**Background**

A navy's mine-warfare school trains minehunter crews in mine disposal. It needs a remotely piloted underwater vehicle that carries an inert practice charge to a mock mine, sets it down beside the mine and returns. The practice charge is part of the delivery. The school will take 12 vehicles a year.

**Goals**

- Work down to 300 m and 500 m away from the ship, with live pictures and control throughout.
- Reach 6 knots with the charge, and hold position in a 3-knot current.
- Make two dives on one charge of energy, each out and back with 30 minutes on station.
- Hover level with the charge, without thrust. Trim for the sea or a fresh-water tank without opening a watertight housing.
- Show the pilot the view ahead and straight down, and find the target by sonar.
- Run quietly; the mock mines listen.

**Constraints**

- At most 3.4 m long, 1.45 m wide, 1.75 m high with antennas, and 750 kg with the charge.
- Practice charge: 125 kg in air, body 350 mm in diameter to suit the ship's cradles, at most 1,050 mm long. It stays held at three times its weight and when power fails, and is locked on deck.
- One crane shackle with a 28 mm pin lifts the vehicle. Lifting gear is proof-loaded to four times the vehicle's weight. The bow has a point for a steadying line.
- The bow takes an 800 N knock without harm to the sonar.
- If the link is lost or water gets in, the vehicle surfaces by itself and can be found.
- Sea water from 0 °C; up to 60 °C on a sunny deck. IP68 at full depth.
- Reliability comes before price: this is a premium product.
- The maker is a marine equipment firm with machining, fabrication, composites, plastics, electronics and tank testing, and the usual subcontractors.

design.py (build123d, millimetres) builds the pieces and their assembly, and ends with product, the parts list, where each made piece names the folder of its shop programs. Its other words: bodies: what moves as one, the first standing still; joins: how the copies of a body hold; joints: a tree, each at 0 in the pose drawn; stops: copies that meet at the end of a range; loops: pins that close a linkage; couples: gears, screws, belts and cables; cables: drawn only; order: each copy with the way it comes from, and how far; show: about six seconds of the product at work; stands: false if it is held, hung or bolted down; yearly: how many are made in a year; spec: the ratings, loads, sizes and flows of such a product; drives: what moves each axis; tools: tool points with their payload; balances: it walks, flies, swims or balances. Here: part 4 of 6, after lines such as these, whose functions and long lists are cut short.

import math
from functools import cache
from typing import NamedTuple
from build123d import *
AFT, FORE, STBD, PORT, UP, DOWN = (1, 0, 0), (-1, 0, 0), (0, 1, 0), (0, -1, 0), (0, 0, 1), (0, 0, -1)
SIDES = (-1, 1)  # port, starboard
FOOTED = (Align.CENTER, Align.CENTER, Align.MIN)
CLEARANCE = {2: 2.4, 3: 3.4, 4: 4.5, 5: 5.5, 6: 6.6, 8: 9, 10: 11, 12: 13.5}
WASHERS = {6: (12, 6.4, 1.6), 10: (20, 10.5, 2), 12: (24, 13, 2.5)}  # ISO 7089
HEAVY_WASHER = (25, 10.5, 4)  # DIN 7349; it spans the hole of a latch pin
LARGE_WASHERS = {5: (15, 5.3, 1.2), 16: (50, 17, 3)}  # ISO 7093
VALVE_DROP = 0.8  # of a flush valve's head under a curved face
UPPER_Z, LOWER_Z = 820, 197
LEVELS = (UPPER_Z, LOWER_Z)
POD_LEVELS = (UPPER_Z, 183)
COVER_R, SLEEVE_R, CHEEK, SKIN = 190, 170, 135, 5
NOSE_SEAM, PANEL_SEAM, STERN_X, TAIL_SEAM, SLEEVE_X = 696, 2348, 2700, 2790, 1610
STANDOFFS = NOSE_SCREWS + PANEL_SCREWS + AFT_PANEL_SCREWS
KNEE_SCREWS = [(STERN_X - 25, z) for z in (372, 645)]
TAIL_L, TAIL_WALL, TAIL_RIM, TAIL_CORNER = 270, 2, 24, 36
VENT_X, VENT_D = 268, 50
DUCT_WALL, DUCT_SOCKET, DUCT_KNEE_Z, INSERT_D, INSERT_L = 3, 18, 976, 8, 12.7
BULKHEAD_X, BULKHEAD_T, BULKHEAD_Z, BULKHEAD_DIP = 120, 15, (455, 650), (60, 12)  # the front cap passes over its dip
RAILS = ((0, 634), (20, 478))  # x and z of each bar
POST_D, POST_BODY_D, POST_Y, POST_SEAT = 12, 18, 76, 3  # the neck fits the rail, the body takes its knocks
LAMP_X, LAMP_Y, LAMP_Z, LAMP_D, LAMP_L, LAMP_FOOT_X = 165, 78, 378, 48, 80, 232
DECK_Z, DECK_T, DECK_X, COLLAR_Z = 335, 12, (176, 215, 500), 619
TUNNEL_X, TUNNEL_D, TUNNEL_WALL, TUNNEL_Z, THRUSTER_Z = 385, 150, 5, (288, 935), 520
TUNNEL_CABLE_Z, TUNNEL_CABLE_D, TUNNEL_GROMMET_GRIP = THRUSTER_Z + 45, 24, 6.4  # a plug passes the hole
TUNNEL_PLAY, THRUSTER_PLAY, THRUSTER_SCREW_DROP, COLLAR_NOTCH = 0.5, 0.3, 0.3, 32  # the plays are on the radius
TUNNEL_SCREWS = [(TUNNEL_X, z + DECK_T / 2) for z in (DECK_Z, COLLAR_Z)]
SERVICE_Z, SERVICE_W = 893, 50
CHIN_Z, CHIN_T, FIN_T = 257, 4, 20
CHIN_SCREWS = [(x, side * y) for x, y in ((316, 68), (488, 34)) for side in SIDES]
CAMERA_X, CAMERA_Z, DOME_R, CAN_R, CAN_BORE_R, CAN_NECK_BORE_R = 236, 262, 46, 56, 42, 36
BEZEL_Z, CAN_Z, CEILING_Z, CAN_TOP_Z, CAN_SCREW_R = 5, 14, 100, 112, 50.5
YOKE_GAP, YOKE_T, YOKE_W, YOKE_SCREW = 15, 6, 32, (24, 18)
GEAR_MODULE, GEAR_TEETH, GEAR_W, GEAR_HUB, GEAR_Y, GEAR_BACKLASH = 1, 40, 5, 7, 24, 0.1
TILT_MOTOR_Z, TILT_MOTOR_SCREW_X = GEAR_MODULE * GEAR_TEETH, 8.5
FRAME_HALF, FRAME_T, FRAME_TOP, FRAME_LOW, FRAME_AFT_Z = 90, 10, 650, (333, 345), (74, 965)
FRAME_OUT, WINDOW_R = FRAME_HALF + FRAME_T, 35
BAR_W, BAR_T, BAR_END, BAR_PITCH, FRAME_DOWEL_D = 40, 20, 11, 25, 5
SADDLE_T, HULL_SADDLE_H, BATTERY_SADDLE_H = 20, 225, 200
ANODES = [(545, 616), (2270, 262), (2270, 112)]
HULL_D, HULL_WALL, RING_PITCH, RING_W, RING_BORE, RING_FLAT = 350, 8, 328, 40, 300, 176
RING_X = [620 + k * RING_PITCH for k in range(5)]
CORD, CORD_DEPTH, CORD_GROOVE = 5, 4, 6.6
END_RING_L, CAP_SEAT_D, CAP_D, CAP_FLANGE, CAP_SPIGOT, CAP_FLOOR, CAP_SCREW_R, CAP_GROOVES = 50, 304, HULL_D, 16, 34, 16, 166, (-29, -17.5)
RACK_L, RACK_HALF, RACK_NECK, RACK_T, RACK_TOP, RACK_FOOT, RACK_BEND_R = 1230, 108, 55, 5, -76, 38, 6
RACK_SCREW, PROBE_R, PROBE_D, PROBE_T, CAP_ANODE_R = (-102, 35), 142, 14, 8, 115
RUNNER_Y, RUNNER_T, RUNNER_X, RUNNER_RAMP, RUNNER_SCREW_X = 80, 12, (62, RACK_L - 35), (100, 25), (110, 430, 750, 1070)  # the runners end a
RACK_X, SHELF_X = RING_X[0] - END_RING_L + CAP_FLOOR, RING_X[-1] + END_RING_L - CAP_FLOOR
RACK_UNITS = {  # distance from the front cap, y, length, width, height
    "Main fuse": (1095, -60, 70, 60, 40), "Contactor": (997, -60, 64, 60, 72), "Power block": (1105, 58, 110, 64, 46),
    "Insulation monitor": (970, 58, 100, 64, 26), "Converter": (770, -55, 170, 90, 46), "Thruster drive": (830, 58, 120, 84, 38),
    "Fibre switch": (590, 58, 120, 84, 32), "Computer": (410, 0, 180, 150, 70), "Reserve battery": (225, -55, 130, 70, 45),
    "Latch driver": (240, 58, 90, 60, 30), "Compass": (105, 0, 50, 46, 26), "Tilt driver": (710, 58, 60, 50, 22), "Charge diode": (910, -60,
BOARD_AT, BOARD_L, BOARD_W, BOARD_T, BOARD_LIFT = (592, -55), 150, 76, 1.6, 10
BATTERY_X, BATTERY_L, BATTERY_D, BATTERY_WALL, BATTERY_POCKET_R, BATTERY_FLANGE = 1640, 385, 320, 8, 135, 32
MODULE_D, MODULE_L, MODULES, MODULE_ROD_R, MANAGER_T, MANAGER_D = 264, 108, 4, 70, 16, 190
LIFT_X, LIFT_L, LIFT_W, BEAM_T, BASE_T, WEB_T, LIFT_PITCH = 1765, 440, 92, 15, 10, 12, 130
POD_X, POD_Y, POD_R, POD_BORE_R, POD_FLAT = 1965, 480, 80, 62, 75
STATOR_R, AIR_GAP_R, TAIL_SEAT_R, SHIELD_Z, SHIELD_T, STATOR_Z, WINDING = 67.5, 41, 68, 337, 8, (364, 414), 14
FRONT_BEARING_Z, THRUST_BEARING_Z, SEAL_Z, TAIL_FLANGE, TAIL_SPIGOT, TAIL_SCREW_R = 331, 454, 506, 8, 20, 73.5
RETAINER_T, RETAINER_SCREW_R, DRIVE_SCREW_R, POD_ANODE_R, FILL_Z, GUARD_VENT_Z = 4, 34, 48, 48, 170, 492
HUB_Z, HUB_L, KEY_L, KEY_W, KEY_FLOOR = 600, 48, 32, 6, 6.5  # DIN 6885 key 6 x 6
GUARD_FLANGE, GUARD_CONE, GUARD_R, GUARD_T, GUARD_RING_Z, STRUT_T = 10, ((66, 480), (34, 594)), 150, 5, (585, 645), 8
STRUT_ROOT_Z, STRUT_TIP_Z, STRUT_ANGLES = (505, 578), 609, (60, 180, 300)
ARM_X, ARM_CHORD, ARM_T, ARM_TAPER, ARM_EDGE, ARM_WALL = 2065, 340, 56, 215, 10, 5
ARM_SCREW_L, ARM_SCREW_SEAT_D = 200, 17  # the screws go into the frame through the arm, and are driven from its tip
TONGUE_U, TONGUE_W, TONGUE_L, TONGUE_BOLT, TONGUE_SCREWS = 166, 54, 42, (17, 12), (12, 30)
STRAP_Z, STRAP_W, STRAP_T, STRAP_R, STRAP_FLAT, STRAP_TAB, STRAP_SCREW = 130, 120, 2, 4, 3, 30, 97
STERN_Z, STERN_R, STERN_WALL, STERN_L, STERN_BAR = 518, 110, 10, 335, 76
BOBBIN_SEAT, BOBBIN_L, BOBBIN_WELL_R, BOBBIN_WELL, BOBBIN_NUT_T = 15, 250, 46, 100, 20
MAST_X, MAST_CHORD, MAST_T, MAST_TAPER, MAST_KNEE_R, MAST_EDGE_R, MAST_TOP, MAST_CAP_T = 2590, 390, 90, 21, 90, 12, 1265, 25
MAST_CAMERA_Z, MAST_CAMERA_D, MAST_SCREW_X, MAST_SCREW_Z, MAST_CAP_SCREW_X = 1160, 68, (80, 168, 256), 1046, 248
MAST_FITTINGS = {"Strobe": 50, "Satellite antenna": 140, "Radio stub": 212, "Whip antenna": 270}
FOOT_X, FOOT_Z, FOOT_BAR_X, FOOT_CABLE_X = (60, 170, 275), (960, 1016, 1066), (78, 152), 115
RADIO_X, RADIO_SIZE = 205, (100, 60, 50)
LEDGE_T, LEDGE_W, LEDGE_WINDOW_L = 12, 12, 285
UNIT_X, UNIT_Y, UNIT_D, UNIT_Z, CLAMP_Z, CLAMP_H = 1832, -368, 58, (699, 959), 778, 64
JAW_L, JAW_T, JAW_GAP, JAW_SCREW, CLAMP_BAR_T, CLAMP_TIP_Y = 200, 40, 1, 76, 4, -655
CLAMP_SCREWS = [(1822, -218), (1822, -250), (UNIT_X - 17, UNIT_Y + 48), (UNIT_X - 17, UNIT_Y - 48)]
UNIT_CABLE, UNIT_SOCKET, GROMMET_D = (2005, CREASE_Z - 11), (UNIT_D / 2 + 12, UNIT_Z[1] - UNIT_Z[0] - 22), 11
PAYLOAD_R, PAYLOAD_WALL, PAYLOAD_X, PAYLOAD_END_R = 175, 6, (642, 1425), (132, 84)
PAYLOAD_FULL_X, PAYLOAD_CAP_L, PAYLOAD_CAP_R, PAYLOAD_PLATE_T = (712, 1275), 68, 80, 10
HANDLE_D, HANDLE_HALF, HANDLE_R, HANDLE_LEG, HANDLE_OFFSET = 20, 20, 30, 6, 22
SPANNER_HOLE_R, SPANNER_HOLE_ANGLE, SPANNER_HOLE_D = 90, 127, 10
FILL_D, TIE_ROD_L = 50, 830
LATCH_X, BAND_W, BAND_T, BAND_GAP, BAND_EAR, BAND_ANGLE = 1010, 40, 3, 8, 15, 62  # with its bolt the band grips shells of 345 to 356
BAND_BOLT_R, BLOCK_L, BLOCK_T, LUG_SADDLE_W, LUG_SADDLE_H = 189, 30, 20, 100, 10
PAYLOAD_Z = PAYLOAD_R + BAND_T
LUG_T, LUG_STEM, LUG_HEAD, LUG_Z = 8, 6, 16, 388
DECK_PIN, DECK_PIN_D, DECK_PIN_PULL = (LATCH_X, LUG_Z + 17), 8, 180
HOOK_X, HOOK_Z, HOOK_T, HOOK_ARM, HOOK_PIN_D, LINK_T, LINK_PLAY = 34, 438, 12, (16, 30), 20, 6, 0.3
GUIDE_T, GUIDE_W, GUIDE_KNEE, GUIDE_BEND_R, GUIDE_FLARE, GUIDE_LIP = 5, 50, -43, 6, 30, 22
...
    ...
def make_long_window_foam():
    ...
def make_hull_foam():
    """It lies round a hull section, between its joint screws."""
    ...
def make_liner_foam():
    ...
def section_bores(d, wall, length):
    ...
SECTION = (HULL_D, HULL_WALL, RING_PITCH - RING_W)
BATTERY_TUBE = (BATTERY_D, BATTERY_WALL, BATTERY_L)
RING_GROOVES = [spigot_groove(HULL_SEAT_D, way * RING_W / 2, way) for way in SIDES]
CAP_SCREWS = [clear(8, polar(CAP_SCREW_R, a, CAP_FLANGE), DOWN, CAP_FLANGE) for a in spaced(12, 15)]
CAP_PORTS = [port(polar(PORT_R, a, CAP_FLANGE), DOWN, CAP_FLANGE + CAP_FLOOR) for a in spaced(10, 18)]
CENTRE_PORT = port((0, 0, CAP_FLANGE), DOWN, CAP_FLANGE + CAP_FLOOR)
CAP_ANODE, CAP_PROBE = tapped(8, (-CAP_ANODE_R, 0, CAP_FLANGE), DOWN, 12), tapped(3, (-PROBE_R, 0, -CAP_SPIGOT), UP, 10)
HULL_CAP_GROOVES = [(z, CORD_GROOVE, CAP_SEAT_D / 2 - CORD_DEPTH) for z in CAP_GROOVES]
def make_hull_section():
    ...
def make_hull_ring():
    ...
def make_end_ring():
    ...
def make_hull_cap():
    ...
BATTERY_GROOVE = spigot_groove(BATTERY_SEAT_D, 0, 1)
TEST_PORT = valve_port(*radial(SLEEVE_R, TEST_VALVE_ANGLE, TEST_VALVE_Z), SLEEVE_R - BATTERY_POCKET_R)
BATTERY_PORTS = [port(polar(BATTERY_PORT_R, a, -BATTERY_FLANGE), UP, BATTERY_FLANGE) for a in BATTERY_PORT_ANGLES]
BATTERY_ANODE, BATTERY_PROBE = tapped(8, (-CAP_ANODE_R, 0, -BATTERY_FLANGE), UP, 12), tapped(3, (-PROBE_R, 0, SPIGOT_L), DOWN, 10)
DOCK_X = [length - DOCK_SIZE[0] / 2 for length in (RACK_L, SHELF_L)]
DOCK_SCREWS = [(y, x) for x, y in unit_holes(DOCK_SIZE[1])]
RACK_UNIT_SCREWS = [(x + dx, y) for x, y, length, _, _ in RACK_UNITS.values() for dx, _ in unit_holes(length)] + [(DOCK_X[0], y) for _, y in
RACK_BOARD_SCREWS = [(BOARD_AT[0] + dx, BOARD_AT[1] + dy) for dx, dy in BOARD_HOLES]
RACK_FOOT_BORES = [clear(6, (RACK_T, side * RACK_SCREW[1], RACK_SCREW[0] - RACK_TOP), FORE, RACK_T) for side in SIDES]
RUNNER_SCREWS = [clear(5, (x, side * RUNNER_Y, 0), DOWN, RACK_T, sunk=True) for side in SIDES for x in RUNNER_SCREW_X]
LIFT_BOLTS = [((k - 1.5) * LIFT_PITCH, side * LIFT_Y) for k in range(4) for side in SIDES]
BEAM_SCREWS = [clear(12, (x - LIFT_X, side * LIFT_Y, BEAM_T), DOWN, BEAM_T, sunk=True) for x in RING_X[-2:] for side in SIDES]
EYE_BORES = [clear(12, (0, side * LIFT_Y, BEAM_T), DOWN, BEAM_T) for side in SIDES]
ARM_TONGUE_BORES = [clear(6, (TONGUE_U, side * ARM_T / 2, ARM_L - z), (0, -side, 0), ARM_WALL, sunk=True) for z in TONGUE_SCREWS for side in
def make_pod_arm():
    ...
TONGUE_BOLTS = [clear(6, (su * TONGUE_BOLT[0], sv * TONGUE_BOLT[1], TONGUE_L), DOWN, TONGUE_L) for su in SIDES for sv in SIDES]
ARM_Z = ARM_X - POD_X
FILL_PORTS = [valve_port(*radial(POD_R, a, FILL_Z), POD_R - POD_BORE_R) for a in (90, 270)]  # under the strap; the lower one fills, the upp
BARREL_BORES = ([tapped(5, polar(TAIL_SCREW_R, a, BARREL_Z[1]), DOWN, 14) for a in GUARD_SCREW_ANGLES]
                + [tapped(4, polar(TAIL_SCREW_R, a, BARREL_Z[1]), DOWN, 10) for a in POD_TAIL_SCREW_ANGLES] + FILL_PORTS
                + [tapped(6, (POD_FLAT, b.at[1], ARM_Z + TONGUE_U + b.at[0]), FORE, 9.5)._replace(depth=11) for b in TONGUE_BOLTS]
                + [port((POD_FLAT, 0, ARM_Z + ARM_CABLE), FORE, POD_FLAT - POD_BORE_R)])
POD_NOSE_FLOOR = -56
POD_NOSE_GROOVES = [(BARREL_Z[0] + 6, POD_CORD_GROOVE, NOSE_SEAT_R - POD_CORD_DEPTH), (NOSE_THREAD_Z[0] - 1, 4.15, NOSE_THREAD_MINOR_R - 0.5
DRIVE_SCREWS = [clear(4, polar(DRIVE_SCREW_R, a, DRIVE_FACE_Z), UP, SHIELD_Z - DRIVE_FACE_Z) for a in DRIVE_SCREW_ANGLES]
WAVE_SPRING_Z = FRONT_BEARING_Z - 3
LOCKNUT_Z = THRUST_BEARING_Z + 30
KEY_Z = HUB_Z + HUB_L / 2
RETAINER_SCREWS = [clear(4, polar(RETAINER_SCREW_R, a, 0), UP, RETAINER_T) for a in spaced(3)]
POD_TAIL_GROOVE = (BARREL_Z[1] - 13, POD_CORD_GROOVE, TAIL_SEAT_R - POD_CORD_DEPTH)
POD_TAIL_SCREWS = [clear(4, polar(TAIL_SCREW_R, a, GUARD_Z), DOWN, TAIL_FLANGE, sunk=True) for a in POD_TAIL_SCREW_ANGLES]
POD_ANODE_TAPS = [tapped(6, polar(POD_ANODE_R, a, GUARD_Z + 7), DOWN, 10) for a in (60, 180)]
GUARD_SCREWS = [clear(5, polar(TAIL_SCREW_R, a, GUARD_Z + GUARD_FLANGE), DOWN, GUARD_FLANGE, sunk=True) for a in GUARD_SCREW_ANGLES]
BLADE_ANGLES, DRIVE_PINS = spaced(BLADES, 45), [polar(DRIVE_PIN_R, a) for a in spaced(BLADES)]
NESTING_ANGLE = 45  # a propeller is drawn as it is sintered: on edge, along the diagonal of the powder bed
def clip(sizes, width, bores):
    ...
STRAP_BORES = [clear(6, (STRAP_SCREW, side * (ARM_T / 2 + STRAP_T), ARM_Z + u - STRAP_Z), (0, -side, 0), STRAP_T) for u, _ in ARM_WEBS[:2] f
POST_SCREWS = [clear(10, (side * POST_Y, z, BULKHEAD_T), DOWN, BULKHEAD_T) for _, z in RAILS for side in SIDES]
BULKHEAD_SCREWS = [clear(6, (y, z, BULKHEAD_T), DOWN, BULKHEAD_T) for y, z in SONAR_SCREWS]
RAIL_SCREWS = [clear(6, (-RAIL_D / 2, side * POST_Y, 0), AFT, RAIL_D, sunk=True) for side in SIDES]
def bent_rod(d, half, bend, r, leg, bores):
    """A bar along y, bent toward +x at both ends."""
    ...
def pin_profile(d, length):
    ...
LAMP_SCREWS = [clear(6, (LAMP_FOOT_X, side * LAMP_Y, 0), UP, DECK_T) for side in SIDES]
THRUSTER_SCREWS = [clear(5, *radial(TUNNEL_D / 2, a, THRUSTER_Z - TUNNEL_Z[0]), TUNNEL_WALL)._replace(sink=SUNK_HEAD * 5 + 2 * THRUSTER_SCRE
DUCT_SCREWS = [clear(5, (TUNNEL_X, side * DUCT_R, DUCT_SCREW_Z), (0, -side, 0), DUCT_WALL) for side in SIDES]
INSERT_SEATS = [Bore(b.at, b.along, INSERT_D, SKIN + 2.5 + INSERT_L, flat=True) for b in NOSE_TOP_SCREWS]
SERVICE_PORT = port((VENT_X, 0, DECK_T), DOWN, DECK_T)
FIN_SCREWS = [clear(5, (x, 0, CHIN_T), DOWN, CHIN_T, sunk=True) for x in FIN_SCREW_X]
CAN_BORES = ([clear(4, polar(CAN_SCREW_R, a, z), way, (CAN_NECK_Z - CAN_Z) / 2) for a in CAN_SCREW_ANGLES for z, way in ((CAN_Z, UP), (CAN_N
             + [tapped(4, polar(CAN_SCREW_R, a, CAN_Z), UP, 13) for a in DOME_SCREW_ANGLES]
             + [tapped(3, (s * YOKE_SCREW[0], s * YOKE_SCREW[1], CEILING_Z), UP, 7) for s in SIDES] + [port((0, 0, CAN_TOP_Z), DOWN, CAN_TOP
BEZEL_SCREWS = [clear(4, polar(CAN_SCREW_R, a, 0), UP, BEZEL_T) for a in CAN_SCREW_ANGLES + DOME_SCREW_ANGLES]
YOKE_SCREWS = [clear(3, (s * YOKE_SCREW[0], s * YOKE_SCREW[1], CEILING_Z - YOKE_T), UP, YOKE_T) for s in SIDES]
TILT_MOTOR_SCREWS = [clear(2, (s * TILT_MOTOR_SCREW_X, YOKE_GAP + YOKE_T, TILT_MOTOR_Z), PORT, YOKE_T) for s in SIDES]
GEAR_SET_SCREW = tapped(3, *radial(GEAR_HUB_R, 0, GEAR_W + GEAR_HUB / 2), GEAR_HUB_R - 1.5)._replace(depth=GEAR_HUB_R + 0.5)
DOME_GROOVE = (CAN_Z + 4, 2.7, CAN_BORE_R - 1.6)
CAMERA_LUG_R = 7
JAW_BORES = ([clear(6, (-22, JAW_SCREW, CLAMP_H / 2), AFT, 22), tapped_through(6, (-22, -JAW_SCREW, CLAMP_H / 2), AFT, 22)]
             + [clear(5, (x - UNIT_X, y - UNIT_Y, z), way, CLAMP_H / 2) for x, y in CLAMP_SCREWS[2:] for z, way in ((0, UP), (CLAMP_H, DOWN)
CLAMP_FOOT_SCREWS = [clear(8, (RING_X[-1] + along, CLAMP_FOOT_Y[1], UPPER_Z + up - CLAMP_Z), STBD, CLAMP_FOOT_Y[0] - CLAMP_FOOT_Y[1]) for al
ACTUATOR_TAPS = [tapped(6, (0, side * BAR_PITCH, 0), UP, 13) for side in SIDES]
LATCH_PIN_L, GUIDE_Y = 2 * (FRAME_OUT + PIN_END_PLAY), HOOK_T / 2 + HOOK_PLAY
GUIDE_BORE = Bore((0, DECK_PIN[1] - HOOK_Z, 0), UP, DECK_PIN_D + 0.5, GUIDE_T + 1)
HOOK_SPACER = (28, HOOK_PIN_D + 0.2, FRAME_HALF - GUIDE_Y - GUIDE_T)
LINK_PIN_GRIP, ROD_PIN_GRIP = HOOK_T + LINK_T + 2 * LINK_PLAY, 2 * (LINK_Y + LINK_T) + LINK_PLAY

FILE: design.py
def guide_outline(foot=GUIDE_KNEE):
    """It hangs on both hook pins, and is notched for the stop pin."""
    half = [(HOOK_X + 16, 16, -13), (HOOK_X + 16, -12, -15), (GUIDE_W / 2, GUIDE_KNEE + 10, -10), (GUIDE_W / 2, foot)]
    with BuildSketch() as guide:
        add(outline(half + [(-x, *rest) for x, *rest in half[::-1]]))
        with Locations(*[(x - LATCH_X, z - HOOK_Z) for x, z in LATCH_PINS]):
            Circle(HOOK_PIN_D / 2 + 0.15, mode=Mode.SUBTRACT)
        with Locations((0, LATCH_PINS[2][1] - HOOK_Z)):
            Rectangle(HOOK_PIN_D + 0.3, HOOK_PIN_D, align=(Align.CENTER, Align.MIN), mode=Mode.SUBTRACT)
    return guide.sketch


def make_lug_guide():
    """One on each side of the hooks: its lip leads the lug in, and its cheek keeps the lug on their toes."""
    knee = Axis((0, GUIDE_KNEE, GUIDE_T + GUIDE_BEND_R), FORE)
    with BuildPart() as guide:
        extrude(guide_outline(), GUIDE_T, dir=UP)
        foot = guide.faces().sort_by(Axis.Y)[0]
        revolve(foot, knee, GUIDE_FLARE)
        extrude(foot.rotate(knee, GUIDE_FLARE), GUIDE_LIP)
        drill([GUIDE_BORE])
    return guide.part


def make_deck_pin():
    """On deck and on the crane it passes through both guides and the lug; it is pulled at the water's edge."""
    r = DECK_PIN_D / 2 - 0.03
    return turned(profile([(0, -CHEEK - 25), (r, -CHEEK - 25, 1.5), (r, 0), (8, 0), (8, 12), (13, 16), (13, 24, -3), (4, 24), (4, 28, -1), (0, 28)]))


def make_hook_spacer():
    return tube(*HOOK_SPACER)


def clevis_profile(grip):
    return profile([(0, -2.5), (6.5, -2.5, 0.5), (6.5, 0), (3.98, 0), (3.98, grip + 3, 0.6), (0, grip + 3)])


def clevis_groove(grip):
    return (grip, 0.8, 3)  # DIN 6799, size 6


def make_link_pin():
    return turned(clevis_profile(LINK_PIN_GRIP), [clevis_groove(LINK_PIN_GRIP)])


def make_rod_pin():
    return turned(clevis_profile(ROD_PIN_GRIP), [clevis_groove(ROD_PIN_GRIP)])


def make_latch_actuator():
    with BuildPart() as case:
        with BuildSketch():
            RectangleRounded(BAR_W, 2 * BAR_PITCH + 16, 6)
        extrude(amount=16)
        Cylinder(18, 88, align=FOOTED)
        with Locations((35, 0, 8)):
            Cylinder(19, 80, align=FOOTED)
        drill([Bore((0, 0, 0), UP, 12.06, 80, flat=True), *ACTUATOR_TAPS])
    return case.part

def make_actuator_ram():
    return turned(pin_profile(12, RAM_L), bores=[tapped(8, (0, 0, 0), UP, 22)])


def make_rod_end():
    with BuildPart() as eye:
        Cylinder(4, ROD_END_L, align=FOOTED)
        with BuildSketch(Plane.XZ):
            Circle(ROD_EYE_R)
        extrude(amount=HOOK_T / 2, both=True)
        drill([Bore((0, 10, 0), PORT, 8, 20)])
    return eye.part


# The payload is drawn along z, which is the vehicle's x. It is an inert dummy: a shell full of cement grout.
def payload_profile(inset=0):
    (z0, z1), (r0, r1), (full0, full1) = PAYLOAD_X, PAYLOAD_END_R, PAYLOAD_FULL_X
    half = [(r0 + 6, z0, -14), (PAYLOAD_R, full0, -200), (PAYLOAD_R, full1, -260), (r1 + 6, z1, -14)]
    with BuildSketch(Plane.XZ) as section:
        add(outline(half + [(-r, z, corner) for r, z, corner in half[::-1]]))
        if inset:
            offset(amount=-inset)
        split(bisect_by=Plane.YZ)
    return section.sketch


PAYLOAD_BORES = [Bore((0, 0, PAYLOAD_X[0]), UP, FILL_D, PAYLOAD_WALL + 1, flat=True), clear(12, (0, 0, PAYLOAD_X[1]), DOWN, PAYLOAD_WALL)]
HANDLE_Y = HANDLE_HALF + HANDLE_R
HANDLE_REACH = HANDLE_R + HANDLE_LEG
HANDLE_BORES = [tapped(8, (HANDLE_REACH, side * HANDLE_Y, 0), FORE, 15) for side in SIDES]
PAYLOAD_CAP_SCREWS = [clear(8, (HANDLE_OFFSET, side * HANDLE_Y, PAYLOAD_X[0]), DOWN, PAYLOAD_CAP_L, sunk=True) for side in SIDES]
PAYLOAD_CAP_BORES = (PAYLOAD_CAP_SCREWS + [Bore(polar(SPANNER_HOLE_R, a, PAYLOAD_X[0] - PAYLOAD_CAP_L), UP, SPANNER_HOLE_D, 20) for a in spaced(2, SPANNER_HOLE_ANGLE)]
                     + [tapped(12, (0, 0, PAYLOAD_X[0] + 5), DOWN, 28)])
TAIL_PLATE_SCREWS = [clear(8, (HANDLE_OFFSET, side * HANDLE_Y, 0), UP, PAYLOAD_PLATE_T, sunk=True) for side in SIDES]
BAND_CLIP = (PAYLOAD_R, BAND_T, 4, 4, BAND_GAP, BAND_EAR)
BAND_BORES = [clear(6, (BAND_BOLT_R, side * (BAND_GAP + BAND_T), BAND_W / 2), (0, -side, 0), BAND_T) for side in SIDES]
BLOCK_BORE = clear(6, (BAND_BOLT_R, BAND_GAP + BAND_T + BLOCK_L, BLOCK_T / 2), PORT, BLOCK_L)


def make_payload_shell():
    with BuildPart() as shell:
        revolve(payload_profile(), Axis.Z)
        revolve(payload_profile(PAYLOAD_WALL), Axis.Z, mode=Mode.SUBTRACT)
        drill(PAYLOAD_BORES)
    return shell.part


def make_grout():
    return turned(payload_profile(PAYLOAD_WALL + 0.4), bores=[Bore((0, 0, PAYLOAD_X[0]), UP, 13, PAYLOAD_X[1] - PAYLOAD_X[0])])


def payload_cap_profile():
    back, spigot = PAYLOAD_X[0], FILL_D / 2 - 0.2
    face = back - PAYLOAD_CAP_L
    return profile([(0, face), (PAYLOAD_CAP_R, face, -8), (PAYLOAD_END_R[0] - 18, face + 27, -90), (PAYLOAD_END_R[0], back - 14), (PAYLOAD_END_R[0], back, 1), (spigot, back), (spigot, back + 5, 1), (0, back + 5)])


def make_payload_cap():
    return turned(payload_cap_profile(), bores=PAYLOAD_CAP_BORES)


def tail_plate_outline():
    with BuildSketch() as disc:
        Circle(PAYLOAD_END_R[1] - 8)
        Circle(CLEARANCE[12] / 2, mode=Mode.SUBTRACT)
    return disc.sketch


def make_payload_plate():
    return plate(tail_plate_outline(), PAYLOAD_PLATE_T, TAIL_PLATE_SCREWS)


def make_payload_handle():
    return bent_rod(HANDLE_D, HANDLE_HALF, 90, HANDLE_R, HANDLE_LEG, HANDLE_BORES)


def make_payload_band():
    return clip(BAND_CLIP, BAND_W, BAND_BORES)


def band_block_outline():
    """It backs an ear of the band, so that the screw pulls on the hoop."""
    ear, top = BAND_GAP + BAND_T, BAND_BOLT_R + 8
    with BuildSketch() as wedge:
        add(outline([(top, ear, 1), (top, ear + BLOCK_L, 1), (PAYLOAD_R - 10, ear + BLOCK_L), (PAYLOAD_R - 10, ear + 19), (BAND_BOLT_R - 5, ear)]))
        Circle(PAYLOAD_R + BAND_T + 0.02, mode=Mode.SUBTRACT)
    return wedge.sketch


def make_band_block():
    return plate(band_block_outline(), BLOCK_T, [BLOCK_BORE])


def lug_saddle_outline():
    """It spreads the lug's pull over the band."""
    top = PAYLOAD_Z + LUG_SADDLE_H
    with BuildSketch() as saddle:
        add(outline([(top, -15), (top, 15), (top - 11, LUG_SADDLE_W / 2), (top - 30, LUG_SADDLE_W / 2), (top - 30, -LUG_SADDLE_W / 2), (top - 11, -LUG_SADDLE_W / 2)]))
        Circle(PAYLOAD_R + BAND_T + 0.02, mode=Mode.SUBTRACT)
    return saddle.sketch


def make_lug_saddle():
    return plate(lug_saddle_outline(), BLOCK_T)


def lug_outline():
    foot = 2 * PAYLOAD_Z + LUG_SADDLE_H
    half = [(BLOCK_T / 2, foot), (BLOCK_T / 2, foot + 2), (LUG_STEM, foot + 7, -6), (LUG_STEM, LUG_Z, -1), (LUG_HEAD, LUG_Z, -1), (LUG_HEAD, LUG_Z + 6, -2), (10, DECK_PIN[1] + 11, -8)]
    with BuildSketch() as lug:
        add(outline(half + [(-x, *rest) for x, *rest in half[::-1]]))
        with Locations((0, DECK_PIN[1])):
            Circle(DECK_PIN_D / 2 + 0.5, mode=Mode.SUBTRACT)
    return lug.sketch


def make_payload_lug():
    return plate(lug_outline(), LUG_T)


# ---------------------------------------------------------------- where everything lies


def along_x(x, z, way=AFT):
    return facing((x, 0, z), way, UP)


def upright(x, y, z=0):
    """For a plate drawn as seen from port; y is its starboard face."""
    return facing((x, y, z), PORT, AFT)


def on_sides(points, y):
    return [facing((x, side * y, z), (0, side, 0), AFT) for side in SIDES for x, z in points]


def seats(places, bores):
    return [place * seat(bore) for place in places for bore in bores]


def lifted(places, *heights):
    return [place * Pos(0, 0, z) for place in places for z in heights]


def in_grooves(places, grooves):
    return lifted(places, *[z + width / 2 for z, width, _ in grooves])


HOME, OVER = [Location()], Rot(180, 0, 0)
PODS = [facing((POD_X, side * POD_Y, z), AFT, (0, -side, 0)) for side in SIDES for z in POD_LEVELS]
HUBS = lifted(PODS, HUB_Z)
POD_NAMES = [f"{level} {side}" for side in ("port", "starboard") for level in ("upper", "lower")]
BAR_PLACES = [Pos(x, 0, z) * Rot(0, 90 * on_edge, 0) for x, z, on_edge in BARS]
END_RINGS = [along_x(RING_X[0], UPPER_Z, FORE), along_x(RING_X[-1], UPPER_Z)]
MID_RINGS = [along_x(x, UPPER_Z) for x in RING_X[1:-1]]
SECTIONS = [along_x(x + RING_W / 2, UPPER_Z) for x in RING_X[:-1]]
CAPS = lifted(END_RINGS, END_RING_L)
CAP_SOCKETS = seats(CAPS, CAP_PORTS) + seats(CAPS, [CENTRE_PORT])  # ten forward, ten aft, then the middle of each cap
FRONT_SOCKETS, AFT_SOCKETS = (0, 2, 3, 4, 5, 6, 7), (10, 11, 12, 13, 16, 17, 18, 21)
HULL_SADDLES = [facing((x - SADDLE_T / 2, 0, UPPER_Z), AFT, DOWN) for x in HULL_SADDLE_X]
BATTERY_SADDLES = [along_x(x - SADDLE_T / 2, LOWER_Z) for x in BATTERY_SADDLE_X]
BATTERY, BATTERY_CAP = [along_x(BATTERY_X, LOWER_Z)], [along_x(BATTERY_X + BATTERY_L, LOWER_Z, FORE)]
MODULE_RODS = [BATTERY_CAP[0] * Pos(0, side * MODULE_ROD_R, MODULES * MODULE_L + MANAGER_T) for side in SIDES]
RACK, SHELF = facing((RACK_X, 0, UPPER_Z + RACK_TOP), UP, AFT), facing((SHELF_X, 0, UPPER_Z + RACK_TOP), UP, FORE)
DOCK_PLUG, DOCK_SOCKET = RACK * Pos(DOCK_X[0], 0), SHELF * Pos(DOCK_X[1], 0)
BATTERY_SOCKETS = seats(BATTERY_CAP, BATTERY_PORTS)
PROBES = seats(CAPS, [CAP_PROBE]) + seats(BATTERY_CAP, [BATTERY_PROBE])
CAP_ANODES = seats(CAPS, [CAP_ANODE]) + seats(BATTERY_CAP, [BATTERY_ANODE])
TRIM_STATIONS = BAR_PLACES[-len(TRIM_BARS):]
BOARD_POSTS = [RACK * Pos(x, y) for x, y in RACK_BOARD_SCREWS]
BEAM, EYE_BASE = [Pos(LIFT_X, 0, UPPER_Z + RING_FLAT)], [Pos(RING_X[0], 0, UPPER_Z + RING_FLAT)]
LIFT_BASE = lifted(BEAM, BEAM_T)
COVER, SLEEVE = [Pos(0, 0, UPPER_Z)], [Pos(0, 0, LOWER_Z)]
FORMERS = [along_x(FORMER_X, z) for z in LEVELS]
TAILS = [along_x(TAIL_SEAM + TAIL_L, z, FORE) for z in LEVELS]
STERN, MOUTH, MAST = [along_x(STERN_X, STERN_Z)], [along_x(STERN_X + STERN_L, STERN_Z)], [Pos(MAST_X, 0, 0)]
BULKHEAD = [facing((BULKHEAD_X, 0, 0), AFT, STBD)]
RAIL_PLACES = [Pos(x, 0, z) for x, z in RAILS]
DECK, CHIN, CAMERA = [Pos(0, 0, DECK_Z)], [Pos(0, 0, CHIN_Z)], [Pos(CAMERA_X, 0, CAMERA_Z)]
TUNNEL, THRUSTER = [Pos(TUNNEL_X, 0, TUNNEL_Z[0])], [Pos(TUNNEL_X, 0, THRUSTER_Z)]
TILT_MOTOR = [CAMERA[0] * facing((0, YOKE_GAP, TILT_MOTOR_Z), STBD, AFT)]
GEARS = [CAMERA[0] * facing((0, GEAR_Y, z), STBD, FORE) * Rot(0, 0, turn) for z, turn in ((0, 0), (TILT_MOTOR_Z, 180 / GEAR_TEETH))]
JAWS = [Pos(UNIT_X, UNIT_Y, CLAMP_Z) * Rot(0, 0, turn) for turn in (0, 180)]
CLAMP_FOOT = [Pos(0, 0, CLAMP_Z)]
LINK_PIN_AT = [(LATCH_X + side * (HOOK_X + HOOK_ARM[0]), 0, HOOK_Z + HOOK_ARM[1]) for side in SIDES]
LINK_PINS = [facing(Vector(at) - Vector(0, side * HOOK_T / 2), (0, side, 0), UP) for side, at in zip(SIDES, LINK_PIN_AT)]
ROD_PIN = [facing((LATCH_X, LINK_Y + LINK_T, ROD_Z), PORT, UP)]
PAYLOAD = [along_x(0, PAYLOAD_Z)]
PAYLOAD_PLATE = [PAYLOAD[0] * Pos(0, 0, PAYLOAD_X[1]) * Rot(0, 0, 90)]
BAND = [PAYLOAD[0] * Pos(0, 0, LATCH_X - BAND_W / 2) * Rot(0, 0, BAND_ANGLE)]
BAND_BLOCKS = [BAND[0] * Pos(0, 0, BAND_W / 2) * turn * Pos(0, 0, -BLOCK_T / 2) for turn in (OVER, Location())]
TONGUES = [pod * facing((POD_FLAT, 0, ARM_Z + TONGUE_U), AFT, UP) for pod in PODS]
ARMS = on_sides([(ARM_X, z) for z in POD_LEVELS], FRAME_OUT)
SERVICE_TAB, BACKSHELL = [Pos(0, 0, SERVICE_Z)], facing((VENT_X, 0, SERVICE_Z), DOWN, polar(1, 45))
FLOAT_SEATS = [Pos(FLOAT_SCREW_X, side * (FRAME_HALF + FRAME_T / 2), FLOAT_SEAT_Z) for side in SIDES]
RADIO = Pos(MAST_X + RADIO_X, 0, FOOT_Z[2])
HOOKS = [facing((x, -side * HOOK_T / 2, z), (0, side, 0), (-side, 0, 0)) for side, (x, z) in zip(SIDES, LATCH_PINS)]
TIE_ROD_END = PAYLOAD_X[0] - 19 + TIE_ROD_L


def strip_place(name, side, flip, z):
    """flip: -1 turns the strip's section upside down."""
    x0, x1 = FOAM_STRIPS[name][1]
    return facing((x0 if side == flip else x1, side * FRAME_OUT, z), (side * flip, 0, 0), (0, side, 0))


def lower_bar_seats(bars):
    return [place * Pos(0, side * BAR_PITCH, -BAR_T / 2) * OVER for place in bars for side in SIDES]


PLACES = {
    # frame
    **dict.fromkeys(("Frame plate", *WINDOW_FOAM), [upright(0, -FRAME_HALF), upright(0, FRAME_OUT)]),
    "Cross bar": BAR_PLACES[:-len(TRIM_BARS)],
    "Trim bar": TRIM_STATIONS,
    "Frame screw": on_sides(BAR_SCREWS + HULL_SADDLE_SCREWS + BATTERY_SADDLE_SCREWS, FRAME_OUT),
    "Nose frame screw": on_sides(NOSE_FRAME_SCREWS, FRAME_OUT),
    "Panel standoff": on_sides(STANDOFFS, FRAME_OUT),
    "Anode": on_sides(ANODES, FRAME_OUT),
    "Anode screw": on_sides(ANODES, FRAME_OUT + 8),
    "Pod arm": ARMS,
    "Arm screw": on_sides(ARM_SCREWS, FRAME_HALF + ARM_SCREW_L),
    "Root dowel": on_sides(ROOT_DOWELS, FRAME_HALF),
    "Frame dowel": on_sides(FRAME_DOWELS, FRAME_OUT - 20),
    "Tip dowel": on_sides(ROOT_DOWELS, POD_Y - POD_FLAT - 11),
    "Knee standoff": on_sides(KNEE_SCREWS, FRAME_OUT),
    "Cover standoff": on_sides(SLAT_STANDOFFS[:1], FRAME_OUT),
    "Sleeve standoff": on_sides(SLAT_STANDOFFS[1:], FRAME_OUT),
    **{name: [Pos(x, 0, z) for x, z in at] for name, (_, at) in FOAM_BLOCKS.items()},
    **{name: [strip_place(name, side, flip, z) for side in SIDES for flip in flips]
       for name, flips, z in (("Side foam", (1,), UPPER_Z), ("Arm foam", SIDES, UPPER_Z), ("Sleeve foam", (1,), LOWER_Z), ("Cheek foam", (1,), UPPER_Z))},
    "Crown foam": [facing((CROWN_X[0], 0, 0), AFT, STBD)],
    "Liner foam": [upright(0, -FRAME_OUT), upright(0, FRAME_OUT + LINER_T)],
    "Nose foam": [upright(0, NOSE_FOAM_W / 2)],
    "Temple foam": [upright(0, -NOSE_FOAM_W / 2), upright(0, NOSE_FOAM_W / 2 + TEMPLE_FOAM_W)],
    "Float sleeve": lifted(FLOAT_SEATS, -FLOAT_SLEEVE[2]),
    "Float washer": FLOAT_SEATS,
    "Float screw": lifted(FLOAT_SEATS, LARGE_WASHERS[5][2]),
    "Chin foam": [upright(0, -FRAME_OUT), upright(0, FRAME_OUT + CHIN_SLAB_T)],
    "Hull foam": [place * Pos(0, 0, (SECTION[2] - WRAP_L) / 2) * Rot(0, 0, first) for place in SECTIONS for first in (WRAP_ANGLES[0], -WRAP_ANGLES[1])],
    "Trim weight": [bar * Pos(0, 0, -BAR_T / 2 - (k + 1) * TRIM_SIZE[2]) for bar, count in zip(TRIM_STATIONS, TRIM_PLATES) for k in range(count)],
    "Trim bolt": lifted(TRIM_STATIONS[:2], BAR_T / 2),
    "Short trim bolt": lifted(TRIM_STATIONS[2:], BAR_T / 2),
    "Trim nut": [bar * Pos(0, 0, -BAR_T / 2 - count * TRIM_SIZE[2]) * OVER for bar, count in zip(TRIM_STATIONS, TRIM_PLATES)],
    "Drop weight": lifted([BAR_PLACES[8]], -BAR_T / 2),
    "Aerial": lifted([BAR_PLACES[3]], BAR_T / 2),
    "Stud nut": [BAR_PLACES[8] * Pos(0, 0, BAR_T / 2), BAR_PLACES[3] * Pos(0, 0, -BAR_T / 2) * OVER],
    # pressure hull
    "End ring": END_RINGS,
    "Hull ring": MID_RINGS,
    "Hull section": SECTIONS,
    "Hull O-ring": in_grooves(END_RINGS[:1], RING_GROOVES[:1]) + in_grooves(MID_RINGS, RING_GROOVES) + in_grooves(END_RINGS[1:], RING_GROOVES[:1]),
    "Hull joint screw": seats(SECTIONS, section_bores(*SECTION)),
    "Hull cap": CAPS,
    "Cap O-ring": in_grooves(CAPS, HULL_CAP_GROOVES),
    "Cap screw": seats(CAPS, CAP_SCREWS),
    "Hull connector": [CAP_SOCKETS[k] for k in FRONT_SOCKETS + AFT_SOCKETS],
    "Power connector": CAP_SOCKETS[14:16] + BATTERY_SOCKETS[:2],
    "Optical connector": CAP_SOCKETS[19:20] + seats(STERN, SPINDLE_PORTS),
    "Arming switch": CAP_SOCKETS[20:21],
    "Cap anode": CAP_ANODES,
    "Cap anode screw": lifted(CAP_ANODES, 8),
    "Vacuum port": CAP_SOCKETS[1:2],
    "Relief valve": CAP_SOCKETS[8:9] + BATTERY_SOCKETS[3:],
    "Depth sensor": CAP_SOCKETS[9:10],
    "Hull saddle": HULL_SADDLES,
    "Hull saddle screw": seats(HULL_SADDLES, saddle_screws(HULL_SADDLE_H)),
    "Rack deck": [RACK],
    "Rack runner": [RACK * upright(0, side * RUNNER_Y + RUNNER_T / 2, -RACK_T) for side in SIDES],
    "Leak probe": PROBES,
    "Probe screw": lifted(PROBES, PROBE_T),
    "Rack foot screw": seats([RACK, SHELF], RACK_FOOT_BORES),
    "Dock shelf": [SHELF],
    "Dock plug": [DOCK_PLUG],
    "Dock socket": [DOCK_SOCKET],
    "Runner screw": seats([RACK], RUNNER_SCREWS),
    **{name: [RACK * Pos(x, y)] for name, (x, y, *_) in RACK_UNITS.items()},
    "Unit screw": [RACK * Pos(x, y, 3) for x, y in RACK_UNIT_SCREWS] + [DOCK_SOCKET * Pos(x, y, 3) for x, y in DOCK_SCREWS],
    "Board spacer": BOARD_POSTS,
    "Safety board": [RACK * Pos(*BOARD_AT, BOARD_LIFT)],
    "Board screw": lifted(BOARD_POSTS, BOARD_LIFT + BOARD_T),
    "Lift beam": BEAM,
    "Beam screw": seats(BEAM, BEAM_SCREWS),
    "Lift base": LIFT_BASE,
    "Lift web": [LIFT_BASE[0] * upright(0, WEB_T / 2, BASE_T)],
    "Lift washer": [LIFT_BASE[0] * Pos(x, y, BASE_T) for x, y in LIFT_BOLTS],
    "Lift bolt": [LIFT_BASE[0] * Pos(x, y, BASE_T + WASHERS[12][2]) for x, y in LIFT_BOLTS],
    "Eye base": EYE_BASE,
    "Forward eye": [EYE_BASE[0] * upright(0, BASE_T / 2, BEAM_T)],
    "Eye bolt": seats(EYE_BASE, EYE_BORES),
    # battery
    "Battery tube": BATTERY,
    "Battery nose": BATTERY,
    "Battery cap": BATTERY_CAP,
    "Battery O-ring": in_grooves(BATTERY + BATTERY_CAP, [BATTERY_GROOVE]),
    "Battery joint screw": seats(BATTERY, section_bores(*BATTERY_TUBE)),
    "Battery module": lifted(BATTERY_CAP, *[k * MODULE_L for k in range(MODULES)]),
    "Battery manager": lifted(BATTERY_CAP, MODULES * MODULE_L),
    "Module rod": lifted(MODULE_RODS, 11),
    "Module nut": MODULE_RODS,
    "Battery connector": BATTERY_SOCKETS[2:3],
    "Test valve": lifted(seats(BATTERY, [TEST_PORT]), -VALVE_DROP),
    "Battery saddle": BATTERY_SADDLES,
    "Battery saddle screw": seats(BATTERY_SADDLES, saddle_screws(BATTERY_SADDLE_H)),
    # skin
    "Nose fairing": HOME,
    "Port cover": COVER,
    "Starboard cover": COVER,
    "Port sleeve": SLEEVE,
    "Starboard sleeve": SLEEVE,
    "Cover screw": [at for side in SIDES for at in seats(COVER, handed(COVER_BORES, side)) + seats(SLEEVE, handed(SLEEVE_BORES, side))],
    "Cover slat": COVER + [COVER[0] * OVER],
    "Port sleeve slat": SLEEVE,
    "Starboard sleeve slat": SLEEVE,
    "Slat screw": on_sides(SLAT_STANDOFFS[:1], COVER_R) + on_sides(SLAT_STANDOFFS[1:], SLEEVE_R),
    "Slide screw": seats(COVER, slide_taps(COVER_R, COVER_SLIDES + SLAT_SLIDES)) + seats(SLEEVE, slide_taps(SLEEVE_R, SLEEVE_SLIDES + SLAT_SLIDES)),
    "Nose top screw": seats(HOME, NOSE_TOP_SCREWS),
    "Forward panel": [upright(0, SKIN - CHEEK)],
    "Starboard forward panel": [upright(0, CHEEK)],
    "Port aft panel": [upright(0, SKIN - CHEEK)],
    "Starboard aft panel": [upright(0, CHEEK)],
    "Panel foam": [upright(0, SKIN + SLAB_T - CHEEK), upright(0, CHEEK - SKIN)],
    "Aft panel foam": [Pos(AFT_SLAB[0], side * (CHEEK - SKIN - SLAB_T / 2), SLAB[2]) for side in SIDES],
    "Knee screw": on_sides(KNEE_SCREWS, CHEEK),
    "Panel washer": on_sides(STANDOFFS, CHEEK),
    "Panel screw": on_sides(STANDOFFS, CHEEK + WASHERS[10][2]),
    "Grommet": on_sides([UNIT_CABLE], CHEEK - SKIN)[:1],
    "Upper former": FORMERS[:1],
    "Lower former": FORMERS[1:],
    "Former screw": seats(FORMERS[:1], former_screws(COVER_R)) + seats(FORMERS[1:], former_screws(SLEEVE_R)),
    "Upper tail": TAILS[:1],
    "Lower tail": TAILS[1:],
    "Upper tail foam": TAILS[:1],
    "Lower tail foam": TAILS[1:],
    "Tail screw": seats(TAILS[:1], tail_bores(COVER_R)) + seats(TAILS[1:], tail_bores(SLEEVE_R)),
    # stern and mast
    "Bobbin tube": STERN,
    "Bobbin plate": STERN,
    "Stern screw": lower_bar_seats(BAR_PLACES[6:8]),
    "Bobbin spindle": STERN,
    "Fibre bobbin": [along_x(STERN_X + BOBBIN_SEAT, STERN_Z)],
    "Bobbin nut": lifted(STERN, BOBBIN_NUT_Z),
    "Bell mouth": MOUTH,
    "Mouth screw": seats(MOUTH, MOUTH_BORES),
    "Mast foot": [upright(MAST_X, MAST_ROOM)],
    "Foot screw": lower_bar_seats(BAR_PLACES[4:6]),
    "Radio unit": [RADIO],
    "Radio screw": [RADIO * Pos(x, y, 3) for x, y in unit_holes(RADIO_SIZE[0])],
    "Mast": MAST,
    "Mast ledge": lifted(MAST, MAST_TOP - MAST_CAP_T - LEDGE_T),
    "Mast cap": lifted(MAST, MAST_TOP - MAST_CAP_T),
    "Mast washer": seats(MAST, MAST_BORES),
    "Mast screw": lifted(seats(MAST, MAST_BORES), WASHERS[6][2]),
    "Mast camera": [along_x(MAST_X - 8, MAST_CAMERA_Z)],
    **{name: [Pos(MAST_X + x, 0, MAST_TOP)] for name, x in MAST_FITTINGS.items()},
    # pods
    **dict.fromkeys(("Pod barrel", "Pod nose", "Bearing shield", "Pod drive", "Stator", "Pod shaft", "Pod tail", "Guard hub"), PODS),
    "Compensator": lifted(PODS, POD_NOSE_FLOOR),
    "Pod nose O-ring": in_grooves(PODS, POD_NOSE_GROOVES[:1]),
    "Pod tail O-ring": in_grooves(PODS, [POD_TAIL_GROOVE]),
    "Pod connector": seats(PODS, BARREL_BORES[-1:]),
    "Drive screw": seats(PODS, DRIVE_SCREWS),
    "Wave spring": lifted(PODS, WAVE_SPRING_Z),
    **dict.fromkeys(("Front bearing inner", "Front bearing outer"), lifted(PODS, FRONT_BEARING_Z)),

    **dict.fromkeys(("Thrust bearing inner", "Thrust bearing outer"), lifted(PODS, THRUST_BEARING_Z, THRUST_BEARING_Z + 15)),
    "Rotor": lifted(PODS, STATOR_Z[0] - 2),
    "Locknut": lifted(PODS, LOCKNUT_Z),
    "Bearing retainer": lifted(PODS, THRUST_BEARING_Z - RETAINER_T),
    "Retainer screw": seats(lifted(PODS, THRUST_BEARING_Z - RETAINER_T), RETAINER_SCREWS),
    "Lip seal": lifted(PODS, SEAL_Z),
    "Guard strut": [pod * Rot(0, 0, a) * upright(0, STRUT_T / 2) for pod in PODS for a in STRUT_ANGLES],
    "Guard ring": lifted(PODS, GUARD_RING_Z[0]),
    "Guard screw": seats(PODS, GUARD_SCREWS),
    "Propeller key": [pod * facing((KEY_FLOOR, 0, KEY_Z), AFT, UP) for pod in PODS],
    "Propeller hub": HUBS,
    **{f"{side} propeller": [hub * Rot(0, -90, 0) * Rot(0, 0, -NESTING_ANGLE) for hub in hubs] for side, hubs in (("Port", HUBS[:2]), ("Starboard", HUBS[2:]))},
    "Drive pin": [hub * Pos(at) for hub in HUBS for at in DRIVE_PINS],
    "Propeller washer": lifted(PODS, HUB_Z + HUB_L),
    "Propeller nut": lifted(PODS, HUB_Z + HUB_L + LARGE_WASHERS[16][2]),
    "Pod tail screw": seats(PODS, POD_TAIL_SCREWS),
    "Fill valve": lifted(seats(PODS, FILL_PORTS), -VALVE_DROP),
    "Pod anode": seats(PODS, POD_ANODE_TAPS),
    "Pod tongue": TONGUES,
    "Tongue bolt": seats(TONGUES, TONGUE_BOLTS),
    "Tongue screw": seats(ARMS, ARM_TONGUE_BORES),
    "Pod strap": lifted(PODS, STRAP_Z),
    "Strap screw": seats(lifted(PODS, STRAP_Z), STRAP_BORES),
    # nose
    "Sonar bulkhead": BULKHEAD,
    "Sonar head": HOME,
    "Bulkhead screw": seats(BULKHEAD, BULKHEAD_SCREWS),
    "Post screw": seats(BULKHEAD, POST_SCREWS),
    **{name: [facing((BULKHEAD_X, side * POST_Y, z), FORE) for side in SIDES] for name, (_, z) in zip(("Upper rail post", "Lower rail post"), RAILS)},
    "Guard rail": RAIL_PLACES,
    "Rail screw": seats(RAIL_PLACES, RAIL_SCREWS),
    "Sensor deck": DECK,
    "Tunnel collar": [Pos(0, 0, COLLAR_Z)],
    "Thruster tunnel": TUNNEL,
    "Tunnel screw": on_sides(TUNNEL_SCREWS, FRAME_OUT)[:2],
    "Tunnel grommet": [along_x(TUNNEL_X + TUNNEL_D / 2 - TUNNEL_GROMMET_GRIP, TUNNEL_CABLE_Z)],
    "Thruster duct": HOME,
    "Duct screw": seats(HOME, DUCT_SCREWS),
    "Duct insert": lifted(seats(HOME, INSERT_SEATS), -(SKIN + 1 + INSERT_L)),
    "Service tab": SERVICE_TAB,
    "Service socket": seats(SERVICE_TAB, [SERVICE_PORT]),
    "Socket backshell": [BACKSHELL],
    "Vertical motor": THRUSTER,
    "Vertical propeller": THRUSTER,
    "Thruster screw": lifted(seats(TUNNEL, THRUSTER_SCREWS), -THRUSTER_SCREW_DROP),
    "Lamp": [Pos(LAMP_X, side * LAMP_Y, LAMP_Z) for side in SIDES],
    "Lamp screw": seats(DECK, LAMP_SCREWS),
    "Chin plate": CHIN,
    "Nose bracket": [upright(0, FIN_T / 2, CHIN_Z)],
    "Bracket screw": seats(CHIN, FIN_SCREWS),
    "Chin spacer": [Pos(x, y, CHIN_Z + CHIN_T) for x, y in CHIN_SCREWS],
    "Chin screw": [Pos(x, y, CHIN_Z) * OVER for x, y in CHIN_SCREWS],
    **dict.fromkeys(("Camera can", "Camera dome", "Camera yoke", "Tilt camera"), CAMERA),
    "Dome O-ring": in_grooves(CAMERA, [DOME_GROOVE]),
    "Dome bezel": lifted(CAMERA, BEZEL_Z),
    "Bezel screw": seats(lifted(CAMERA, BEZEL_Z), BEZEL_SCREWS[:3]),
    "Dome screw": seats(lifted(CAMERA, BEZEL_Z), BEZEL_SCREWS[3:]),
    "Camera connector": seats(CAMERA, CAN_BORES[-1:]),
    "Yoke screw": seats(CAMERA, YOKE_SCREWS),
    "Tilt motor": TILT_MOTOR,
    "Tilt motor shaft": lifted(TILT_MOTOR, -11.9),
    "Tilt motor screw": seats(CAMERA, TILT_MOTOR_SCREWS),
    "Tilt axle": [CAMERA[0] * facing((0, -GEAR_Y, 0), STBD)],
    "Tilt gear": GEARS,
    "Gear set screw": seats(GEARS, [GEAR_SET_SCREW]),
    "Camera set screw": [CAMERA[0] * facing((CAMERA_LUG_R, 0, 0), AFT)],
    # transponder
    "Clamp saddle": [along_x(CLAMP_SADDLE_AT[0], UPPER_Z)],
    "Clamp foot": CLAMP_FOOT,
    "Clamp foot screw": seats(CLAMP_FOOT, CLAMP_FOOT_SCREWS),
    "Clamp jaw": JAWS,
    "Clamp bar": lifted(CLAMP_FOOT, -CLAMP_BAR_T, CLAMP_H),
    "Clamp bar screw": [Pos(x, y, CLAMP_Z + CLAMP_H + CLAMP_BAR_T) for x, y in CLAMP_SCREWS],
    "Clamp bar nut": [Pos(x, y, CLAMP_Z - CLAMP_BAR_T) * OVER for x, y in CLAMP_SCREWS],
    "Jaw screw": seats(JAWS, JAW_BORES[:1]),
    "Transponder": [Pos(UNIT_X, UNIT_Y, UNIT_Z[0])],
    # latch and payload
    "Payload rest": [along_x(x - BAR_T / 2, PAYLOAD_Z) for x in REST_X],
    "Latch pin": [facing((x, -LATCH_PIN_L / 2, z), STBD) for x, z in LATCH_PINS],
    "Latch washer": on_sides(LATCH_PINS, LATCH_PIN_L / 2),
    "Latch screw": on_sides(LATCH_PINS, LATCH_PIN_L / 2 + HEAVY_WASHER[2]),
    "Lug guide": [facing((LATCH_X, side * GUIDE_Y, HOOK_Z), (0, side, 0), (-side, 0, 0)) for side in SIDES],
    "Deck pin": on_sides([DECK_PIN], CHEEK)[1:],
    "Hook spacer": on_sides(LATCH_PINS[:2], FRAME_HALF - HOOK_SPACER[2]),
    "Latch hook": HOOKS,
    "Hook bush": HOOKS,
    "Latch link": [facing(Vector(at) + Vector(0, side * LINK_Y), (0, side, 0), Vector(LATCH_X, 0, ROD_Z) - at) for side, at in zip(SIDES, LINK_PIN_AT)],
    "Link pin": LINK_PINS,
    "Rod pin": ROD_PIN,
    "E-clip": lifted(LINK_PINS, LINK_PIN_GRIP + 0.05) + lifted(ROD_PIN, ROD_PIN_GRIP + 0.05),
    "Latch actuator": [Pos(LATCH_X, 0, ACTUATOR_Z)],
    "Actuator ram": [Pos(LATCH_X, 0, ROD_Z + ROD_END_L - 18)],
    "Actuator screw": lower_bar_seats(BAR_PLACES[2:3]),
    "Rod end": [Pos(LATCH_X, 0, ROD_Z)],
    **dict.fromkeys(("Payload shell", "Grout", "Payload cap"), PAYLOAD),
    "Payload plate": PAYLOAD_PLATE,
    "Payload handle": [Pos(PAYLOAD_X[0] - PAYLOAD_CAP_L - HANDLE_REACH, 0, PAYLOAD_Z + HANDLE_OFFSET),
                       facing((PAYLOAD_X[1] + PAYLOAD_PLATE_T + HANDLE_REACH, -HANDLE_OFFSET, PAYLOAD_Z), STBD, FORE)],
    "Front handle screw": seats(PAYLOAD, PAYLOAD_CAP_SCREWS),
    "Aft handle screw": seats(PAYLOAD_PLATE, TAIL_PLATE_SCREWS),
    "Tie rod": lifted(PAYLOAD, TIE_ROD_END),
    "Tie rod nut": lifted(PAYLOAD_PLATE, PAYLOAD_PLATE_T),
    "Payload band": BAND,
    "Payload lug": [upright(LATCH_X, LUG_T / 2)],
    "Lug saddle": lifted(PAYLOAD, LATCH_X - BLOCK_T / 2),
    "Band block": BAND_BLOCKS,
    "Band screw": seats(BAND_BLOCKS[:1], [BLOCK_BORE]),
    "Band nut": seats(BAND_BLOCKS[1:], [BLOCK_BORE]),
}


def each(name, piece):
    return [place * piece for place in PLACES[name]]


def o_ring_for(groove, cord):
    return o_ring(2 * groove[2], cord)


if __name__ == "__main__":
    assembly = Compound(children=[
        *each("Frame plate", make_frame_plate()),  # Frame plate
        *each("Cross bar", make_cross_bar()),  # Cross bar
        *each("Trim bar", make_trim_bar()),  # Trim bar
        *each("Frame screw", cap_screw(8, 25)),  # Frame screw
        *each("Nose frame screw", cap_screw(6, 20)),  # Nose frame screw
        *each("Panel standoff", standoff(10, 17, 18)),  # Panel standoff
        *each("Anode", make_anode()),  # Anode
        *each("Anode screw", cap_screw(8, 18)),  # Anode screw
        *each("Pod arm", make_pod_arm()),  # Pod arm
        *each("Arm screw", cap_screw(10, ARM_SCREW_L)),  # Arm screw
        *each("Root dowel", dowel(8, 20)),  # Root dowel
        *each("Frame dowel", dowel(FRAME_DOWEL_D, 20)),  # Frame dowel
        *each("Tip dowel", dowel(8, 16)),  # Tip dowel
        *each("Knee standoff", standoff(5, 10, 14)),  # Knee standoff
        *each("Cover standoff", standoff(5, 8, 14, COVER_R)),  # Cover standoff
        *each("Sleeve standoff", standoff(5, 8, 14, SLEEVE_R)),  # Sleeve standoff
        *each("Bay foam", make_bay_foam()),  # Bay foam
        *each("Short foam", make_short_foam()),  # Short foam
        *each("Strip foam", make_strip_foam()),  # Strip foam
        *each("Short strip foam", make_short_strip_foam()),  # Short strip foam
        *each("Upper foam", make_upper_foam()),  # Upper foam
        *each("Lower foam", make_lower_foam()),  # Lower foam
        *each("Sonar foam", make_sonar_foam()),  # Sonar foam
        *each("Tunnel foam", make_tunnel_foam()),  # Tunnel foam
        *each("Crown foam", make_crown_foam()),  # Crown foam
        *each("Stern foam", make_stern_foam()),  # Stern foam
        *each("Side foam", make_side_foam()),  # Side foam
        *each("Arm foam", make_arm_foam()),  # Arm foam
        *each("Sleeve foam", make_sleeve_foam()),  # Sleeve foam
        *each("Cheek foam", make_cheek_foam()),  # Cheek foam
        *each("Nose foam", make_nose_foam()),  # Nose foam
        *each("Core foam", make_core_foam()),  # Core foam
        *each("Temple foam", make_temple_foam()),  # Temple foam
        *each("Float sleeve", tube(*FLOAT_SLEEVE)),  # Float sleeve
        *each("Float washer", tube(*LARGE_WASHERS[5])),  # Float washer
        *each("Float screw", cap_screw(5, 80)),  # Float screw
        *each("Chin foam", make_chin_foam()),  # Chin foam
        *each("Liner foam", make_liner_foam()),  # Liner foam
        *each("Short window foam", make_short_window_foam()),  # Short window foam
        *each("Long window foam", make_long_window_foam()),  # Long window foam
        *each("Hull foam", make_hull_foam()),  # Hull foam
        *each("Trim weight", make_trim_weight()),  # Trim weight
        *each("Trim bolt", hex_bolt(12, 100)),  # Trim bolt
        *each("Short trim bolt", hex_bolt(12, 70)),  # Short trim bolt
        *each("Trim nut", nut(12, 18, 10.8, 3.6)),  # Trim nut
        *each("Drop weight", make_drop_weight()),  # Drop weight
        *each("Aerial", make_aerial()),  # Aerial
        *each("Stud nut", nut(12, 18, 6)),  # Stud nut
        *each("End ring", make_end_ring()),  # End ring
        *each("Hull ring", make_hull_ring()),  # Hull ring
        *each("Hull section", make_hull_section()),  # Hull section
        *each("Hull O-ring", o_ring_for(RING_GROOVES[0], CORD)),  # Hull O-ring
        *each("Hull joint screw", sunk_screw(6, 16)),  # Hull joint screw
        *each("Hull cap", make_hull_cap()),  # Hull cap
        *each("Cap O-ring", o_ring_for(HULL_CAP_GROOVES[0], CORD)),  # Cap O-ring
